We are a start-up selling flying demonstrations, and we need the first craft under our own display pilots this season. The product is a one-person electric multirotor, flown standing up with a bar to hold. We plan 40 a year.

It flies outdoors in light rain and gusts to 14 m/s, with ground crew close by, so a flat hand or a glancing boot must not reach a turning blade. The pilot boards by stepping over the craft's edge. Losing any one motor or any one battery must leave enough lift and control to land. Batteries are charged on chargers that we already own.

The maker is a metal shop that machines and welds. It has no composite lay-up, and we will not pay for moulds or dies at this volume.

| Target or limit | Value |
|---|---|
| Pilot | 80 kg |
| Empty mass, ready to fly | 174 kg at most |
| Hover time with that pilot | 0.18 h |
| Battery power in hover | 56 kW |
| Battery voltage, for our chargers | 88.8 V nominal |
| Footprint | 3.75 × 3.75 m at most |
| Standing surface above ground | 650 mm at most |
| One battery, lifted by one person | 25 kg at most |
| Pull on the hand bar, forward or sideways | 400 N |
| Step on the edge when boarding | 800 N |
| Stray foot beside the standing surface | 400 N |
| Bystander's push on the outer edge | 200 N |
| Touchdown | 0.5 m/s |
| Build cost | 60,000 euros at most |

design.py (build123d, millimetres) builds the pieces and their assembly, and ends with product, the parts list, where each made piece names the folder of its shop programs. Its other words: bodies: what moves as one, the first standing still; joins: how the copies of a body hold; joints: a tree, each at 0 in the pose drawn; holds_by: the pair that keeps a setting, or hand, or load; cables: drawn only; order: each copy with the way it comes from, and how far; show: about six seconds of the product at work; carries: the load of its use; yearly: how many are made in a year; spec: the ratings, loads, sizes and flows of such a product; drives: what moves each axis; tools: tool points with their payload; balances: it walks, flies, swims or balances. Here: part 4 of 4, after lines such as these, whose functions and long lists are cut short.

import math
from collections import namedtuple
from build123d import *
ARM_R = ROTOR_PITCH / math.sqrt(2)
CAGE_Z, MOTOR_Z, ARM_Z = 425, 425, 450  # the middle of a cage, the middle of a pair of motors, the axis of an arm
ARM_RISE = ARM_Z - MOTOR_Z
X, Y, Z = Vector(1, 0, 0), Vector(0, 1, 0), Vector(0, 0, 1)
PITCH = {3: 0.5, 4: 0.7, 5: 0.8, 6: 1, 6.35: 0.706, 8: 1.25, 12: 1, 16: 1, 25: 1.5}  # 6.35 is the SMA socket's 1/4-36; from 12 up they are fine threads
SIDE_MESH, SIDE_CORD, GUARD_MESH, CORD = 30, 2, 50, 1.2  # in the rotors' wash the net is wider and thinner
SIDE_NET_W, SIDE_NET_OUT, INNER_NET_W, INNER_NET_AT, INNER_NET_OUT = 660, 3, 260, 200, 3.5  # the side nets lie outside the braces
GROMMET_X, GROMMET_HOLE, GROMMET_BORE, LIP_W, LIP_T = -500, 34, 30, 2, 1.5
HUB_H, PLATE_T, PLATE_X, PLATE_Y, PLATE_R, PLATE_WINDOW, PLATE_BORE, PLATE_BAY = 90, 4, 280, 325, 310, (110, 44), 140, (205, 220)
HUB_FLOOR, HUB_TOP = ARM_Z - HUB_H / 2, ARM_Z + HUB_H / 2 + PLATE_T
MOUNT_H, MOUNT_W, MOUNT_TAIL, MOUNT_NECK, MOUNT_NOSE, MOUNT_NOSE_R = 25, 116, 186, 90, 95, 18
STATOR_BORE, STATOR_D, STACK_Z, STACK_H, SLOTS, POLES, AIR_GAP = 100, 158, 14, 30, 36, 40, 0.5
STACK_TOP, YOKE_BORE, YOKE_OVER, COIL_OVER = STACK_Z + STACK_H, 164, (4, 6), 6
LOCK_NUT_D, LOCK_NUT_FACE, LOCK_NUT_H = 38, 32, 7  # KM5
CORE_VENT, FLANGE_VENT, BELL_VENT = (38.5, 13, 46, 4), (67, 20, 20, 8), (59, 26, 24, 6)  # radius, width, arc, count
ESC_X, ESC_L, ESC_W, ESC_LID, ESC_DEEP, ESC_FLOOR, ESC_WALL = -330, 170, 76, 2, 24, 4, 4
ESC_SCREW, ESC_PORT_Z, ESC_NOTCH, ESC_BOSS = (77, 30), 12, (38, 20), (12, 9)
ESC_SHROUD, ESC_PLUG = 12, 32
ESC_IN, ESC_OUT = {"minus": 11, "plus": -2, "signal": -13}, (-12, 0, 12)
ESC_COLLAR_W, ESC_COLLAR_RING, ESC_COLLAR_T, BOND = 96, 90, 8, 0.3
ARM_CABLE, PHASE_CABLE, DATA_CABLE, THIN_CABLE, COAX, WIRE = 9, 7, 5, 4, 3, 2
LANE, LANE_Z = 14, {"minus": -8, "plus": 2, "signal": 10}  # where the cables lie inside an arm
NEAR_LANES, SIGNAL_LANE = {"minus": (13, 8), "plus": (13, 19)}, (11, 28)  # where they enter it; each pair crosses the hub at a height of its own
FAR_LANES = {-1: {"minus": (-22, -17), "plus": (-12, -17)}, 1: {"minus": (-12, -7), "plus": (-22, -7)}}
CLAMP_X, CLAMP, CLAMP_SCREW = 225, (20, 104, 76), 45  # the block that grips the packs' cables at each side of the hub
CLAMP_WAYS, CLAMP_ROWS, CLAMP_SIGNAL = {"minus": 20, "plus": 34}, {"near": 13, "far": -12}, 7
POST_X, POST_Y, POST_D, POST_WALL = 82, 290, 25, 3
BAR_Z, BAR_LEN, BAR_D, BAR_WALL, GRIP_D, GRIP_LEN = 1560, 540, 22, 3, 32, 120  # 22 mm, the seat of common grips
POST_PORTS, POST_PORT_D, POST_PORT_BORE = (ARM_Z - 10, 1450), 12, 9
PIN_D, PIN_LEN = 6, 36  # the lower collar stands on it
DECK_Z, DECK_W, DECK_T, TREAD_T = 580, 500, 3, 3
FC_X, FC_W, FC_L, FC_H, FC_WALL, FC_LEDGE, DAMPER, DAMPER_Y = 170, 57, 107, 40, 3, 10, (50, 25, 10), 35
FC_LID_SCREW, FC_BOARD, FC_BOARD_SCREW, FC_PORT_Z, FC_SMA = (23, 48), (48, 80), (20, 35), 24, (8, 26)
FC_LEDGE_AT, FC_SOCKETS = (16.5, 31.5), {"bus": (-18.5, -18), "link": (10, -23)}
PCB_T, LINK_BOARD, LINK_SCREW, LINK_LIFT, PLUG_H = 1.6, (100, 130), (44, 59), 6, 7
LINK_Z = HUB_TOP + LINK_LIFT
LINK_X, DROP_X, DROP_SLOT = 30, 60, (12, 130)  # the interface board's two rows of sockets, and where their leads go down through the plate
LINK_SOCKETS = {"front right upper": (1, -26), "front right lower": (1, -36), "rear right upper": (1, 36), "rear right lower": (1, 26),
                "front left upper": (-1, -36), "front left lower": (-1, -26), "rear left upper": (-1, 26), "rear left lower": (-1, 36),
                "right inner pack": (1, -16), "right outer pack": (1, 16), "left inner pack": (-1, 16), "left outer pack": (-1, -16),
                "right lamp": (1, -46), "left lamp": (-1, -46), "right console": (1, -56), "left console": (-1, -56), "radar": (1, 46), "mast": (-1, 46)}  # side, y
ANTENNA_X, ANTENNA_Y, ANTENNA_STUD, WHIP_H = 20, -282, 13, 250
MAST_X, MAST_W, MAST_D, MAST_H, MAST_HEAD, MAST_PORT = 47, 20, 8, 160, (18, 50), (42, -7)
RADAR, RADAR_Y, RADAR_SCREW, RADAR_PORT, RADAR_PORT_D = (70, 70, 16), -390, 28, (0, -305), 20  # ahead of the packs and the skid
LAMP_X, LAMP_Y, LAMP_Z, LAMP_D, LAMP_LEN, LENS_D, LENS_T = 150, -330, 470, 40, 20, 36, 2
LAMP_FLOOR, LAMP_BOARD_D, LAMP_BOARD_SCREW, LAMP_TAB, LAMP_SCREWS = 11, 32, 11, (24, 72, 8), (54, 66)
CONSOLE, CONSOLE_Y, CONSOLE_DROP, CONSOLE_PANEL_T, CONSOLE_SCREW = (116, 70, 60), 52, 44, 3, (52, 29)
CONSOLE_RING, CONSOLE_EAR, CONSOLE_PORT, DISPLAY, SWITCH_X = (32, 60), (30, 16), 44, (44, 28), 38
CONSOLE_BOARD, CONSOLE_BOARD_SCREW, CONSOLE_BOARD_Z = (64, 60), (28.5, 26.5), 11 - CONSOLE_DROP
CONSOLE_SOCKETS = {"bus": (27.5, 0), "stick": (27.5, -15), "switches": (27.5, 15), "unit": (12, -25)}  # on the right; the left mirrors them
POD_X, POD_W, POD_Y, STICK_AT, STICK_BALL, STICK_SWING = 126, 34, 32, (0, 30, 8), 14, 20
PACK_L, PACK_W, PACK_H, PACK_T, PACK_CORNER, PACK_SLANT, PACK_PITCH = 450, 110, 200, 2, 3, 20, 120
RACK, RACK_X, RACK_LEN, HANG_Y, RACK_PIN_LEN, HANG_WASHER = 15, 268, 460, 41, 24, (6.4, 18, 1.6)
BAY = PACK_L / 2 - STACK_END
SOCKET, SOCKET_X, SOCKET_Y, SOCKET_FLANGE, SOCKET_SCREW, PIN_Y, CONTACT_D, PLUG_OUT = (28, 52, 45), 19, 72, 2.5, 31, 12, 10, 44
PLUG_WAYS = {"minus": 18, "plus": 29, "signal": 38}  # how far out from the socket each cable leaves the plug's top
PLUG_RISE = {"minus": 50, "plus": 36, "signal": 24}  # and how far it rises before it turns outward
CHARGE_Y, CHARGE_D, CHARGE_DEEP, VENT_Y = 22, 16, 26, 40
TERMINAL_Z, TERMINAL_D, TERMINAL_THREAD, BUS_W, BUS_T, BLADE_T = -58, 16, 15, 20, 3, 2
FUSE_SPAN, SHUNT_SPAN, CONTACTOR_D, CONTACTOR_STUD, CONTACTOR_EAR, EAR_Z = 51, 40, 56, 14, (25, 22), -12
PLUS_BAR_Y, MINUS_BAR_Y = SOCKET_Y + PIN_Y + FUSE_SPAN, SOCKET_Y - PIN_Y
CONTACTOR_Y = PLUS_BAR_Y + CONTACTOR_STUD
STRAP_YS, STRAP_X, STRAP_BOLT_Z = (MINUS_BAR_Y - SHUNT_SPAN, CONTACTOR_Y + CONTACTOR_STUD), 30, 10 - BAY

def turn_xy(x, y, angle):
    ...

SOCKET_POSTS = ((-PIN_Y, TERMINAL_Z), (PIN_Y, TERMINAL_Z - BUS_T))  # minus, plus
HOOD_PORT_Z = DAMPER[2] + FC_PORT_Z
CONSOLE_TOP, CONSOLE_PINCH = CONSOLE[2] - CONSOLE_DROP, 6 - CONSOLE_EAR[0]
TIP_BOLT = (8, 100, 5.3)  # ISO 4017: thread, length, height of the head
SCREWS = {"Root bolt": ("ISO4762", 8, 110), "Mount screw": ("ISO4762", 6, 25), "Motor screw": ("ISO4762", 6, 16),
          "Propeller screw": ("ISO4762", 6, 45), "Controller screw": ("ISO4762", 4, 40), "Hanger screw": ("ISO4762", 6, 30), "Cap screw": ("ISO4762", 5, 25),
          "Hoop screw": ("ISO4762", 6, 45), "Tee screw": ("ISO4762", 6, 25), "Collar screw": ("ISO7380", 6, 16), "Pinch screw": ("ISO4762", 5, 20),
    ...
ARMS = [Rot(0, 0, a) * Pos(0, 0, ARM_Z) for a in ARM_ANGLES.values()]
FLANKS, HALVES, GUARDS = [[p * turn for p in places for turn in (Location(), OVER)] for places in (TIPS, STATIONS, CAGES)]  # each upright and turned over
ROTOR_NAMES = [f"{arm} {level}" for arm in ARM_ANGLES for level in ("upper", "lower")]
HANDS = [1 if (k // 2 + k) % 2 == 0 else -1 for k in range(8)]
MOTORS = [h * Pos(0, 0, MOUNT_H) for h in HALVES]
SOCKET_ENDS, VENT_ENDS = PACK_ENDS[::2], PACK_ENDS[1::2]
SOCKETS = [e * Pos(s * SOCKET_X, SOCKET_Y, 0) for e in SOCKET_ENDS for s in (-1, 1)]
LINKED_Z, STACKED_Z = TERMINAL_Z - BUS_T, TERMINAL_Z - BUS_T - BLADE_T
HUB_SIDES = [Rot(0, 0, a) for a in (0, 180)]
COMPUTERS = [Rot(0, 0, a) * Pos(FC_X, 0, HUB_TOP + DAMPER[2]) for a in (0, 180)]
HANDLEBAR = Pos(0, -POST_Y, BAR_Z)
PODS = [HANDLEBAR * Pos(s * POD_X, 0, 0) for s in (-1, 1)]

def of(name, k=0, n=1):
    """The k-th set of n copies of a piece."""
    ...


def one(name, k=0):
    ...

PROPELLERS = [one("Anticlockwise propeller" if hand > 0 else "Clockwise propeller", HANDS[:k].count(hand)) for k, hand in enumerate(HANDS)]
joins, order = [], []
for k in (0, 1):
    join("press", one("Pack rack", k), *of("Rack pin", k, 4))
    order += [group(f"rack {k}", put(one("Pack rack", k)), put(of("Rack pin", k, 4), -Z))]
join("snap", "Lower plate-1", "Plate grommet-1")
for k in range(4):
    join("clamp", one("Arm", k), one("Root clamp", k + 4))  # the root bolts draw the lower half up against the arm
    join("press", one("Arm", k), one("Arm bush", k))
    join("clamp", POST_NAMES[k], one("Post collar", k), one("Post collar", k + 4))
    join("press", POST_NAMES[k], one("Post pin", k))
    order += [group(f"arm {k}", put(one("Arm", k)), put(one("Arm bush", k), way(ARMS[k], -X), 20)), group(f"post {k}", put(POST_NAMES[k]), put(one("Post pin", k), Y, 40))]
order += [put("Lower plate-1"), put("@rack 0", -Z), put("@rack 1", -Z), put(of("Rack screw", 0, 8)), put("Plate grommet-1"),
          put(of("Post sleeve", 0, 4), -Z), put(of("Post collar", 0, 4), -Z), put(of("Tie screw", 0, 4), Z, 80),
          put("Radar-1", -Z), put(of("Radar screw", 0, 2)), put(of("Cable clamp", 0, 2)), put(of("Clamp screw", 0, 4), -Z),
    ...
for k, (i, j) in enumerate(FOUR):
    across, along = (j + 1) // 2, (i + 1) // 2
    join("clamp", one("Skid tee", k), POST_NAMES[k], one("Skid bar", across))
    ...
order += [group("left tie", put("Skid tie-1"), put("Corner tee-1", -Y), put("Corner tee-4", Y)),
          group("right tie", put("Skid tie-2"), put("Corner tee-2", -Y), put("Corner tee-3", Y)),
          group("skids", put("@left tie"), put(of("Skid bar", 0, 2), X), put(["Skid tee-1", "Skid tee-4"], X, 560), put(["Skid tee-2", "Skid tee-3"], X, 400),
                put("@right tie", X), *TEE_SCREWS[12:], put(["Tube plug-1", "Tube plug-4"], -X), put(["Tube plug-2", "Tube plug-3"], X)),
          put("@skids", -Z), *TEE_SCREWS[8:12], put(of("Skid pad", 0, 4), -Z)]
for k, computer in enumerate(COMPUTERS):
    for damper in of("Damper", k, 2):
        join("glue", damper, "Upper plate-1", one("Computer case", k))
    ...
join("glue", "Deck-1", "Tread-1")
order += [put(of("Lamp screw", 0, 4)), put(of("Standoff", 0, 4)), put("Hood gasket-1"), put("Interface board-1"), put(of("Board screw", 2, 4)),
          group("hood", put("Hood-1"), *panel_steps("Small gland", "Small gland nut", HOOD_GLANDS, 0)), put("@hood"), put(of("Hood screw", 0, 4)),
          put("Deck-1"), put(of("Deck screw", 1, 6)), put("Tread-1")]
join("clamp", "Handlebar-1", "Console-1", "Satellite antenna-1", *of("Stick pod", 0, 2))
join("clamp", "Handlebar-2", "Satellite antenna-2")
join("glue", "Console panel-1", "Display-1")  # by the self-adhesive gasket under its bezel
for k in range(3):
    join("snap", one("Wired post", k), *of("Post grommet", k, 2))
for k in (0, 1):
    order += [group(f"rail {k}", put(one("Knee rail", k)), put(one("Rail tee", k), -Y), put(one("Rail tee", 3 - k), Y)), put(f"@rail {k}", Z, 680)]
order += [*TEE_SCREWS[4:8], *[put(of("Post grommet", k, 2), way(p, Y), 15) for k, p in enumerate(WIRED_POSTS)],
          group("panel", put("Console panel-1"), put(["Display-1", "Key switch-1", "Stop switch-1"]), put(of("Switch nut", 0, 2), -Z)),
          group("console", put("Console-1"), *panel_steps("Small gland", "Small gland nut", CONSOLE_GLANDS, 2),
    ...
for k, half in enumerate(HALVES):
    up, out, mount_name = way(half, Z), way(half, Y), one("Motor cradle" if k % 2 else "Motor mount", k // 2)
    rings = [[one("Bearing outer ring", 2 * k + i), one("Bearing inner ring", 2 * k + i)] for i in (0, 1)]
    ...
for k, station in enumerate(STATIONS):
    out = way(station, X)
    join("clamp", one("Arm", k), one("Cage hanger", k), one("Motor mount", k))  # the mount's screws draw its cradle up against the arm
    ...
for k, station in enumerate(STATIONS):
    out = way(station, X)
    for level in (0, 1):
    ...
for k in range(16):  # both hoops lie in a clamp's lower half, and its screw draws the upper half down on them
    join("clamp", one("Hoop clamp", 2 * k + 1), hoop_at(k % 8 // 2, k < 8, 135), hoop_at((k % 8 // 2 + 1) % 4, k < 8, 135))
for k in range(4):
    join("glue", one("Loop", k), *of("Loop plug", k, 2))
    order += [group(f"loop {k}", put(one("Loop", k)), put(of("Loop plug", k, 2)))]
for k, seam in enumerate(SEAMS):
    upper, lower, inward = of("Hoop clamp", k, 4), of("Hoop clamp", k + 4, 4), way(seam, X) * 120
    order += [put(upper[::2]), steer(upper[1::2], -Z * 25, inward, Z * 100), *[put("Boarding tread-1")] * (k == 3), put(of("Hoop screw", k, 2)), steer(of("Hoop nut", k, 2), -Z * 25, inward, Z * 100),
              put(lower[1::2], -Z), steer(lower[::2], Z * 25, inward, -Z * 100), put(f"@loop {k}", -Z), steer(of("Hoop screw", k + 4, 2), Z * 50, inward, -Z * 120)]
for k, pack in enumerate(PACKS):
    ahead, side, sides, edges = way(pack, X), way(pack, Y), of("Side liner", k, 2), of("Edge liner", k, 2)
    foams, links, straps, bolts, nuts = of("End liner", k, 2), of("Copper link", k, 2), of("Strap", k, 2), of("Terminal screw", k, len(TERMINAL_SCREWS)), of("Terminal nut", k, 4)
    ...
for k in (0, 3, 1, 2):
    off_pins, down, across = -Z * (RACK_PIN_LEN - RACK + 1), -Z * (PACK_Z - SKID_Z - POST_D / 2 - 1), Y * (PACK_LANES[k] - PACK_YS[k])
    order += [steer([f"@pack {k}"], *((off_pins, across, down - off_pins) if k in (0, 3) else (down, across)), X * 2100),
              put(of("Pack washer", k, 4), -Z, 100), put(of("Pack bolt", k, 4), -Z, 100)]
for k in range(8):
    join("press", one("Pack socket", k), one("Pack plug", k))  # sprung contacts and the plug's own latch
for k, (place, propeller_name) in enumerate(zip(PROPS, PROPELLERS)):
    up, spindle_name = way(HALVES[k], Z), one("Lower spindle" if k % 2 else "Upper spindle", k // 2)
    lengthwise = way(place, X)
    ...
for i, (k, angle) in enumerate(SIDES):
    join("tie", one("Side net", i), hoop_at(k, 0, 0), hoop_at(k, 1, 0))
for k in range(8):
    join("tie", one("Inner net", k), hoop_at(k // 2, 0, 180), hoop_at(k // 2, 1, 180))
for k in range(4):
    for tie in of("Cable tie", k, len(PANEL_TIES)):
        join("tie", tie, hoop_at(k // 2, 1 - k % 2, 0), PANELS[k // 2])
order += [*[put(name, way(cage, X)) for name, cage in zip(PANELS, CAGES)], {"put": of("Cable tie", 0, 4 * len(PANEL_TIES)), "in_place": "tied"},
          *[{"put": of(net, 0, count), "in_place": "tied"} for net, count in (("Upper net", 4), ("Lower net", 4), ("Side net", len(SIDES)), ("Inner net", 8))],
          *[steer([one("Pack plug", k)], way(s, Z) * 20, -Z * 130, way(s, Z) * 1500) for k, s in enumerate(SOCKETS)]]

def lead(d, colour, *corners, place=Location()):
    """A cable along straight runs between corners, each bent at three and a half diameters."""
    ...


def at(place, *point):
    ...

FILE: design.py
def along_arm(k, core):
    """The corners of a cable from inside the arm, out through the grommet, to the supply plug of controller k."""
    high, outside, port, plug = LANE_Z[core], ESC_COLLAR_W / 2 + ESC_PORT_Z, -ESC_IN[core], ESC_X - ESC_L / 2 - ESC_PLUG
    return [at(FLANKS[k], *corner) for corner in ((GROMMET_X - 13, LANE, high), (GROMMET_X + 13, outside, high), (plug - 8, outside, port), (plug, outside, port))]


def in_arm(k, r, lane):
    return at(ARMS[k // 2], r, *lane)


def from_root(k, core, lane):
    """From its lane at the arm's root, past the cross bolt, to controller k."""
    return [in_arm(k, 160, lane), at(FLANKS[k], 340 - ARM_R, LANE, LANE_Z[core]), *along_arm(k, core)]


def from_board(name, z):
    """Up from a socket on the interface board, over its edge, and down through the gasket."""
    (side, y), plug = LINK_SOCKETS[name], LINK_Z + PCB_T + PLUG_H
    return [(side * LINK_X, y, plug), (side * LINK_X, y, plug + 15), (side * DROP_X, y, plug + 15), (side * DROP_X, y, z)]


def from_plug(socket, core, bulge, y, z):
    """In the frame of one side of the hub: up from a pack's plug, and in a loop round its eave through the cable clamp."""
    start = at(socket, 0, SOCKET[1] / 2 + 1, SOCKET_FLANGE + PLUG_WAYS[core])
    return [start, start + Z * PLUG_RISE[core], (bulge, start.Y + (y - start.Y) * 0.3, start.Z + PLUG_RISE[core] + 35), (bulge, y, ARM_Z + z), (CLAMP_X - 30, y, ARM_Z + z)]


cables, UNDER_PLATE = [], HUB_TOP - PLATE_T - 8
LOOPS = {"far": {"minus": 312, "plus": 326}, "near": {"minus": 338, "plus": 351, "signal": 361}}  # how far out each cable of an outer pack loops
for k, hub_side in enumerate(HUB_SIDES):
    for side, pack, place, wider in ((-1, 1, "inner", 25), (1, 3, "outer", 0)):
        arm_k = 1 + (side > 0) + 2 * k
        near, far = 2 * (arm_k % 4), 2 * ((arm_k + 2) % 4) + 1
        far_socket, near_socket = SOCKETS[2 * pack:2 * pack + 2][::side]
        for core, colour in (("minus", "black"), ("plus", "red")):
            y, lane = side * CLAMP_WAYS[core], NEAR_LANES[core]
            corners = [*from_plug(near_socket, core, LOOPS["near"][core] + wider, y, CLAMP_ROWS["near"]), (140, y, ARM_Z + lane[1])]
            turn = in_arm(near, abs(y) * math.sqrt(2) - side * lane[0], lane)
            cables += [lead(ARM_CABLE, colour, *[at(hub_side, *c) for c in corners], turn, *from_root(near, core, lane))]
            lane = FAR_LANES[side][core]
            corners = [*from_plug(far_socket, core, LOOPS["far"][core] + wider, y, CLAMP_ROWS["far"]), (110, y, ARM_Z + lane[1])]
            cables += [lead(ARM_CABLE, colour, *[at(hub_side, *c) for c in corners], in_arm(far, 95, lane), *from_root(far, core, lane))]
        corners = from_plug(near_socket, "signal", LOOPS["near"]["signal"] + wider, side * CLAMP_SIGNAL, CLAMP_ROWS["near"])
        cables += [lead(THIN_CABLE, "grey", *[at(hub_side, *c) for c in corners], *from_board(f"{('right', 'left')[k]} {place} pack", UNDER_PLATE - 6)[::-1])]
STRIP_X, STRIP_Z = -40, 10 - BAY  # the management board's row of sockets
for end in SOCKET_ENDS:
    starts = {132: (-CONTACTOR_D / 2, CONTACTOR_Y, -35), 118: (-SOCKET_X - BUS_W / 2, PLUS_BAR_Y, TERMINAL_Z - 1.5),  # coil, precharge
              90: (-SOCKET_X - SOCKET[0] / 2, SOCKET_Y, -35), 52: (-TERMINAL_D / 2, MINUS_BAR_Y - SHUNT_SPAN / 2, STACKED_Z)}  # signal pins, shunt
    cables += [lead(WIRE, "grey", start, (STRIP_X, start[1], start[2]), (STRIP_X, y, STRIP_Z), place=end) for y, start in starts.items()]
    cables += [lead(COAX, colour, (0, CHARGE_Y + t, -CHARGE_DEEP), (0, CHARGE_Y + t, t - 42), (STRIP_X - t, CHARGE_Y + 14, t - 42), (STRIP_X - t, 68 + t, STRIP_Z), place=end)
               for t, colour in ((-3, "black"), (3, "red"))]
for k, half in enumerate(HALVES):
    lane, outside, plug = (SIGNAL_LANE[0] * (-1) ** k, SIGNAL_LANE[1]), ESC_COLLAR_W / 2 + ESC_PORT_Z, ESC_X + ESC_L / 2 + ESC_PLUG
    cables += [lead(THIN_CABLE, "grey", *from_board(ROTOR_NAMES[k], ARM_Z + lane[1]), *[in_arm(k, r, lane) for r in (108, 340)], *[in_arm(k, 520, (0, -12))] * (k % 2), *along_arm(k, "signal"))]
    for y, coil in zip(ESC_OUT, (100, 90, 80)):
        (x, out), pin, level = turn_xy(FLANGE_VENT[0], 0, coil), y + ARM_RISE * (-1) ** k, y - 5
        cables += [lead(PHASE_CABLE, "black", (plug, outside, pin), (plug + 10, outside, pin), (plug + 28, out, pin), (-MOUNT_NECK, out, level), (-x, out, level),
                        (-x, out, MOUNT_H + STACK_Z - COIL_OVER), place=half)]
low, high = POST_PORTS
for computer, name, s in zip(COMPUTERS, ("right", "left"), (1, -1)):
    port_z = HUB_TOP + HOOD_PORT_Z
    cables += [lead(DATA_CABLE, "black", at(computer, -FC_W / 2 - 22, 0, FC_PORT_Z), (s * LINK_X, 0, port_z), (s * LINK_X, 0, LINK_Z + PCB_T + PLUG_H)),
               lead(WIRE, "grey", (10 - FC_W / 2, 0, FC_PORT_Z), (-3, 0, FC_PORT_Z + 2), (*FC_SOCKETS["bus"], FC_PORT_Z + 5), (*FC_SOCKETS["bus"], FC_LEDGE + PCB_T + 3), place=computer),
               lead(WIRE, "black", (FC_SMA[0], 6 - FC_L / 2, FC_SMA[1]), (*FC_SOCKETS["link"], FC_SMA[1] - 3), (*FC_SOCKETS["link"], FC_LEDGE + PCB_T + 2), place=computer)]
    port = at(computer, FC_SMA[0], -FC_L / 2 - 12, FC_SMA[1])
    round_case = [(-FC_X - FC_W, 90), (-FC_X - FC_W, -90)] * (s < 0)
    cables += [lead(COAX, "black", port, *[(x, y, port.Z) for x, y in ((port.X, -s * 90), *round_case, (s * 120, -90), (s * ANTENNA_X, -235), (s * ANTENNA_X, ANTENNA_Y + 7))]),
               lead(THIN_CABLE, "black", *from_board(f"{name} lamp", UNDER_PLATE), (s * 20, -105, UNDER_PLATE + 2), (s * LAMP_X, LAMP_Y + 62, LAMP_Z - 2), (s * LAMP_X, LAMP_Y + LAMP_FLOOR, LAMP_Z - 2)),
               lead(THIN_CABLE, "black", *from_board(f"{name} console", UNDER_PLATE - 5), (s * 12, -125, UNDER_PLATE - 5), (s * POST_X, -235, low), (s * POST_X, -POST_Y - 4, low),
                    (s * POST_X, -POST_Y - 4, high), (s * POST_X, CONSOLE_Y - POST_Y, high), (s * CONSOLE_PORT, CONSOLE_Y - POST_Y, high), at(HANDLEBAR, s * CONSOLE_PORT, CONSOLE_Y, 8 - CONSOLE_DROP))]
    plugs = {socket: Vector(s * x, CONSOLE_Y + y, CONSOLE_BOARD_Z + PCB_T + PLUG_H) for socket, (x, y) in CONSOLE_SOCKETS.items()}
    foot, over = CONSOLE_TOP + CONSOLE_PANEL_T - 24, Z * 9
    unit = [(MAST_PORT[0], y, MAST_PORT[1]) for y in (14, 32)] if s > 0 else [(-12, CONSOLE_Y, foot + z) for z in (10, -4)]  # the front mast, or the display
    cables += [lead(d, colour, *corners, place=HANDLEBAR) for d, colour, corners in (
        (WIRE, "grey", [(s * CONSOLE_PORT, CONSOLE_Y, 8 - CONSOLE_DROP), (s * CONSOLE_PORT, CONSOLE_Y, (plugs["bus"] + over).Z), plugs["bus"] + over, plugs["bus"]]),
        (THIN_CABLE, "black", [(s * (POD_X - POD_W / 2), POD_Y, 0), (s * 50, POD_Y, 0), (plugs["stick"].X, plugs["stick"].Y, 0), plugs["stick"]]),
        (COAX, "black", [*unit, plugs["unit"] + Z * 17, plugs["unit"]]),
        *[(WIRE, "red", [(t * SWITCH_X, CONSOLE_Y + 2 * s * t, foot), (t * SWITCH_X, CONSOLE_Y + 2 * s * t, foot - 8), plugs["switches"] + over, plugs["switches"]]) for t in (-1, 1)])]
radar_z = HUB_FLOOR - PLATE_T - 10
cables += [lead(THIN_CABLE, "black", *from_board("radar", UNDER_PLATE), (0, 0, UNDER_PLATE), (0, -130, UNDER_PLATE), (*RADAR_PORT, ARM_Z), (*RADAR_PORT, radar_z), (0, RADAR_Y + RADAR[1] / 2, radar_z)),
           lead(THIN_CABLE, "black", *from_board("mast", UNDER_PLATE), (-12, 125, UNDER_PLATE), (-POST_X, 235, low), (-POST_X, POST_Y + 4, low), (-POST_X, POST_Y + 4, high),
                (-POST_X, POST_Y - 40, high), (-MAST_X, POST_Y, BAR_Z - 45), (-MAST_X, POST_Y, BAR_Z - GRIP_D / 2))]


# ---------------------------------------------------------------- pieces
def made(material, finish, *names):
    return {name: {"folder": name.lower().replace(" ", "_"), "material": material, "finish": finish} for name in names}


def bought(what, finish, material, grams, *threads):
    return {"bought": what, "finish": finish, "material": material, "grams": grams, **({"threads": list(threads)} if threads else {})}


def thread(d, start, length, male=False, down=-1):
    return {"male": male, "d": d, "pitch": PITCH[d], "from": list(start), "to": [*start[:2], start[2] + down * length]}


NET, BLACK = "knotless UHMWPE cord net with tie cords", "black anodised"
STICK = "clamp-on thumb stick for 22 mm bars, self-centring, two Hall sensors on each axis"
pieces = {
    **made("aluminium 6061-T6", "black paint", "Hoop half", "Inner hoop half", "Lower spoke", "Upper spoke", "Deck spoke", "Upright", "Brace", "Left stay", "Right stay", "Guard hub", "Loop"),
    **made("aluminium 6061-T6", BLACK, "Arm", "Motor mount", "Motor cradle", "Motor base", "Controller collar", "Controller case", "Controller lid",
           "Cage hanger", "Hoop cap", "Hoop clamp", "Loop plug", "Handlebar", "Knee rail", "Skid bar", "Skid tie", "Pillar",
           "Post sleeve", "Pack rack", "Computer case", "Computer lid", "Console panel"),
    **made("aluminium 6061-T6", "aluminium", "Boarding tread", "Bell", "Bar tee", "Rail tee", "Skid tee", "Post collar"),
    "Corner tee": made("aluminium 6061-T6", BLACK, "Skid tee")["Skid tee"],
    **made("aluminium 7075-T6", BLACK, "Root clamp", "Lower plate", "Upper plate", "Post", "Wired post"),
    **made("aluminium 7075-T6", "aluminium", "Clamp disc"),
    **made("aluminium 5052-H32", BLACK, "Deck"),
    **made("aluminium 6063-T6", BLACK, "Pack shell"),
    **made("alloy steel 42CrMo4", "blackened steel", "Shaft", "Upper spindle", "Lower spindle"),
    **made("stainless steel 303", "stainless steel", "Spacer"),
    **made("copper", "tin", "Copper link"),
    **made("PA12", "black plastic", "Socket cap", "Vent cap", "Hood", "Lamp housing", "Console"),
    **made("PC", "black plastic", "Rim panel", "Closed panel"),
    **made("acrylic", "#19e07a plastic", "Lens"),
    **made("rubber EPDM", "black rubber", "Tread", "Skid pad", "Arm bush", "Hood gasket"),
    **made("foam", "grey foam", "Damper", "Side liner", "Edge liner", "End liner"),
    **made("FR4", "green", "Flight board", "Interface board", "Console board", "Lamp board"),
    **{name: {"bought": f"{standard} {'' if standard == 'TAPPING' else 'M'}{d}x{length}"} for name, (standard, d, length) in SCREWS.items()},
    **dict.fromkeys(("Root nut", "Tip nut", "Terminal nut"), {"bought": "ISO7040 M8"}), **dict.fromkeys(("Switch nut", "Charge nut"), {"bought": "ISO4035 M16x1"}),
    "Hoop nut": {"bought": "ISO7040 M6"}, "Antenna nut": {"bought": "ISO7040 M6"}, "Console nut": {"bought": "ISO10511 M4"},
    "Panel nut": {"bought": "ISO4035 M12x1"}, "Console washer": {"bought": "ISO7089 M4"}, "Post pin": {"bought": f"ISO2338 {PIN_D}x{PIN_LEN}"},
    "Small gland": {"bought": "GLAND M12"}, "Small gland nut": {"bought": "ISO4035 M12x1.5"},
    "Tip bolt": {"bought": f"ISO4017 M{TIP_BOLT[0]}x{TIP_BOLT[1]}"},
    "Rack pin": {"bought": f"ISO2338 {PIN_D}x{RACK_PIN_LEN}"}, "Pack washer": bought("large washer ISO 7093 for M6", "zinc steel", "steel", 2.8),
    "Bearing outer ring": {"bought": "BEARING 6005"}, "Bearing inner ring": {"bought": "BEARING 6005"},
    "Retainer": bought("self-locking bearing nut KM5, M25 x 1.5", "steel", "steel", 28, thread(25, (0, 0, 0), LOCK_NUT_H, down=1)),
    "Wave spring": {**bought("wave spring washer for 47 mm bearings, 3 mm free, 130 N at 2 mm", "blackened steel", "spring steel", 1.5), "flexible": True},
    "Stator": bought("frameless outrunner motor stator 158 x 30, 36 slots, 43 rpm/V, 100 V, 250 A peak", "copper", "copper", 2150),
    "Magnet ring": bought("frameless outrunner motor rotor 170 x 40, 40 magnets", "blackened steel", "steel", 720),
    "Anticlockwise propeller": bought("carbon propeller 58 x 20 inch, CCW", "black plastic", "carbon fibre", 620),
    "Clockwise propeller": bought("carbon propeller 58 x 20 inch, CW", "black plastic", "carbon fibre", 620),
    "Power stage": bought("sensorless motor controller board, 24S 100 V, 250 A peak, isolated CAN and PWM fallback input", "green", "FR4", 380),
    "Supply socket": bought("sealed panel connector, 2 poles 250 A and 4 signal pins, keyed", "black plastic", "PA6", 25),
    "Supply plug": bought("sealed cable connector, 2 poles 250 A and 4 signal pins, keyed, latching, crimp contacts", "black plastic", "PA6", 35),
    "Motor socket": bought("sealed panel connector, 3 poles 250 A, keyed", "black plastic", "PA6", 30),
    "Motor plug": bought("sealed cable connector, 3 poles 250 A, keyed, latching, crimp contacts", "black plastic", "PA6", 40),
    "Cell stack": bought("lithium-polymer battery 24S 88.8 V 32 Ah 15C, with end plates, pillars and thermistors", "#9aa0a8 plastic", "lithium-polymer", 14700,
                         *[{**thread(8, (PACK_L / 2 + STRAP_BOLT_Z, STRAP_X, z), 0), "to": [PACK_L / 2 + STRAP_BOLT_Z, STRAP_X - TERMINAL_THREAD, z]} for z in STRAP_YS]),
    "Management board": bought("management and protection board 24S, CAN, with thermistor, shunt and wake inputs, fused precharge and 30 A charge paths, isolated 12 V 5 A output",
                               "green", "FR4", 150),
    "Pack socket": bought("sealed touch-proof power socket with flange, 2 poles 300 A and 7 signal pins, keyed", "#8c1c20 plastic", "PA6", 110,
                          *[thread(8, (0, y, z), TERMINAL_THREAD, down=1) for y, z in SOCKET_POSTS]),
    "Pack plug": bought("sealed right-angle power plug, 2 poles 300 A and 7 signal pins, keyed, latching", "#8c1c20 plastic", "PA6", 90),
    "Charge socket": bought("touch-proof charging socket 16 mm with cap, 2 poles 30 A", "black plastic", "PA6", 20, thread(CHARGE_D, (0, 0, 0), 14, True)),
    "Pack vent": bought("membrane vent M12 with burst disc", "black plastic", "PA6", 3, thread(12, (0, 0, 0), 11, True)),
    "Fuse": bought("bolt-down fuse 250 A 125 V DC, breaks 10 kA, 51 mm centres", "#d8d2c0 plastic", "PBT-GF30", 30),
    "Shunt": bought("current shunt 500 A 100 microohm", "copper", "copper", 15),
    "Strap": bought("laminated copper strap 20 x 3, insulated, 400 A", "#d86a1e plastic", "copper", 35),
    "Contactor": bought("sealed DC contactor 500 A 200 V, coil 12 V 2 W with economiser", "black plastic", "PBT-GF30", 400,
                        *[thread(8, (0, s * CONTACTOR_STUD, TERMINAL_Z), TERMINAL_THREAD, down=1) for s in (-1, 1)]),
    "Cable clamp": bought("split cable clamp block with rubber liners, 8 x 9 mm and 2 x 4 mm", "black plastic", "PA6", 130, *[thread(5, (0, s * CLAMP_SCREW, 0), 10, down=1) for s in (-1, 1)]),
    "Radar": bought("radar altimeter 24 GHz 12 V 2 W, CAN", "dark grey plastic", "PC", 95, *[thread(3, (s * RADAR_SCREW, 0, 0), 8) for s in (-1, 1)]),
    "Bus socket": bought("M12 panel socket with plug, 12 poles, keyed", "nickel", "brass", 28, thread(12, (0, 0, 0), 10, True)),
    "Aerial socket": bought("SMA bulkhead socket with plug", "brass", "brass", 6, thread(6.35, (0, 0, 0), 6, True)),
    "Aerial nut": bought("SMA bulkhead nut", "brass", "brass", 0.5, thread(6.35, (0, 0, 0), 2, down=1)),
    "Link antenna": bought("whip antenna 2.4 GHz, stud mount", "black plastic", "ABS", 35, thread(6, (0, 0, 0), ANTENNA_STUD, True)),
    "Satellite antenna": bought("satellite receiver with helix antenna and compass on a clamp-on mast for 22 mm bars, CAN, 12 V 0.5 W", "black plastic", "ABS", 70),
    "Standoff": bought("hexagon spacer M3 x 6, male and female", "nickel", "brass", 1.5, thread(3, (0, 0, 0), PLATE_T, True), thread(3, (0, 0, LINK_LIFT), LINK_LIFT - 1)),
    "Display": bought("flight display, CAN, 12 V 1 W", "#101820 plastic", "PC", 30),
    "Key switch": bought("key switch 16 mm, two make contacts, 12 V 1 A", "chrome", "brass", 35, thread(16, (0, 0, 0), 12, True)),
    "Stop switch": bought("guarded stop button 16 mm, latching, two break contacts, 12 V 1 A", "#c0281e plastic", "PA6", 25, thread(16, (0, 0, 0), 12, True)),
    "Stick pod": bought(STICK, "black plastic", "PA6", 55), "Thumb stick": bought(STICK, "dark grey plastic", "PA6", 5),
    "Grip": bought("handlebar grip 22 x 120", "black rubber", "rubber", 55),
    "Tube plug": bought("tube plug 30 x 2 with foot", "black rubber", "rubber", 30),
    "Grommet": bought("grommet 30 x 34 x 3", "black rubber", "rubber", 3),
    "Post grommet": bought("grommet 9 x 12 x 3", "black rubber", "rubber", 0.5),
    "Plate grommet": bought("grommet 16 x 20 x 4", "black rubber", "rubber", 1.5),
    "Cable tie": {**bought("cable tie 3 x 100", "black plastic", "PA6", 0.4), "flexible": True},
    "Upper net": bought(f"{NET}, {GUARD_MESH} mm mesh, octagon", "black fabric", "fabric", 125),
    "Lower net": bought(f"{NET}, {GUARD_MESH} mm mesh, octagon", "black fabric", "fabric", 120),
    "Side net": bought(f"{NET}, {SIDE_MESH} mm mesh, {SIDE_NET_W} wide", "black fabric", "fabric", 36),
    "Inner net": bought(f"{NET}, {SIDE_MESH} mm mesh, {INNER_NET_W} wide", "black fabric", "fabric", 15),
}
ROTOR_SETS = {"Shaft": 1, "Bearing inner ring": 2, "Spacer": 1, "Retainer": 1, "Bell": 1, "Magnet ring": 1, "Clamp disc": 1, "Propeller screw": 4}


def spin(turns):
    return {f"{name} rotor": 360 * turns * hand for name, hand in zip(ROTOR_NAMES, HANDS)}


product = {
    "name": "Standing multirotor",
    "yearly": 40,
    "pieces": pieces,
    "bodies": {"frame": [], **{f"{name} propeller": [PROPELLERS[k], *[c for piece, n in ROTOR_SETS.items() for c in of(piece, k, n)]] for k, name in enumerate(ROTOR_NAMES)},
               "left thumb": ["Thumb stick-1"], "right thumb": ["Thumb stick-2"]},
    "joins": joins,
    "joints": [*[{"name": f"{name} rotor", "type": "hinge", "on": "frame", "moves": f"{name} propeller", "at": [round(v, 3) for v in MOTORS[k].position], "axis": [0, 0, 1]}
                 for k, name in enumerate(ROTOR_NAMES)],
               *[{"name": f"{name} stick", "type": "ball", "on": "frame", "moves": f"{name} thumb", "at": list(at(pod, *STICK_AT)), "axis": [0, 0, 1],
                  "range": [-STICK_SWING, STICK_SWING], "holds_by": [one("Thumb stick", k), one("Stick pod", k)]}
                 for k, (name, pod) in enumerate(zip(("left", "right"), PODS))]],
    # Direct drive. The eight rotors lift the craft and an 80 kg pilot, 280 kg, at 2310 rpm and 27 N m each, and 1.62 times that at 2950 rpm and 45 N m.
    "drives": [{"joint": f"{name} rotor", "by": [one("Stator", k), one("Magnet ring", k)], "rated": 30, "peak": 55, "speed": 18000, "brake": False} for k, name in enumerate(ROTOR_NAMES)],
    "tools": [{"on": "Tread-1", "at": [0, 0, DECK_Z], "payload_kg": 80}],
    "carries": [{"on": ["Tread-1"], "newtons": 800}],
    "balances": True,
    # Four 88.8 V rails, one in each pack, behind its own 500 A contactor and shunt: 166 A in hover, 385 A at full thrust (88 percent efficient, 82 V).
    # Each parts into two branches, to the upper motor of the nearest arm and the lower motor of the opposite one. A branch has a 250 A fuse,
    # a 300 A plug and 25 mm2 silicone cable, for 83 A in hover, 192 A at full thrust and 240 A at the drives' peak; the controllers stop at 250 A.
    # Three 16 mm2 phase leads reach each stator (124 A in hover, 250 A for seconds). A pack that is asleep or unplugged has no voltage on its sockets.
    # The motors have no brakes or encoders; the controllers read the back-EMF. Each takes its orders over CAN (upper rotors bus A, lower ones bus B)
    # and, if that bus fails, over a PWM core of its own in the same lead, from the right computer for the upper rotors and the left for the lower.
    # Each management board reads its cells, thermistors and shunt, precharges, charges through the charge socket, and gives 12 V 5 A while it is awake.
    # The key wakes the packs; with the key out and the craft disarmed nothing draws current. Armed, the packs stay awake without it.
    # On the interface board two packs feed 12 V rail A, each through a fast 1.5 A fuse and a diode, and the other two rail B. Each rail has fuses of its own
    # for one computer (0.3 A), one channel of the console (0.2 A) and one lamp with the radar or the rear mast (0.3 A).
    # Each contactor's coil (3.8 A for 0.13 s to pull in, then 0.17 A) has a slow 2 A fuse and a driver of its own on its own pack's 12 V.
    # It is fed while either computer arms it and either of the stop button's two loops is closed, so no single fault drops more than one pack,
    # and the stop button, which opens both loops, cuts all drives.
    # The console's two channels each read one set of Hall sensors of both sticks and send it on their own bus, over their own lead down their own post.
    # The front mast and the display hang on the console; the rear mast has a lead down a rear post.
    "cables": cables,
    "order": order,
    "show": [{"light": True, "seconds": 0.5}, {"move": {**spin(1), "left stick.tilt": STICK_SWING, "right stick.lean": STICK_SWING}, "seconds": 1.5}, {"move": spin(9), "seconds": 4, "steady": True}],
    "spec": {"grams": 174000, "size": [3390, 3390, None], "volts": 88.8, "watts": 56000, "run_hours": 0.18,
             "loads": [{"on": "Handlebar-1", "newtons": 400, "way": [0, -1, 0]}, {"on": "Handlebar-1", "newtons": 400, "way": [1, 0, 0]},
                       {"on": "Motor mount-1", "newtons": 1130, "way": [0, 0, 1]}]},
}
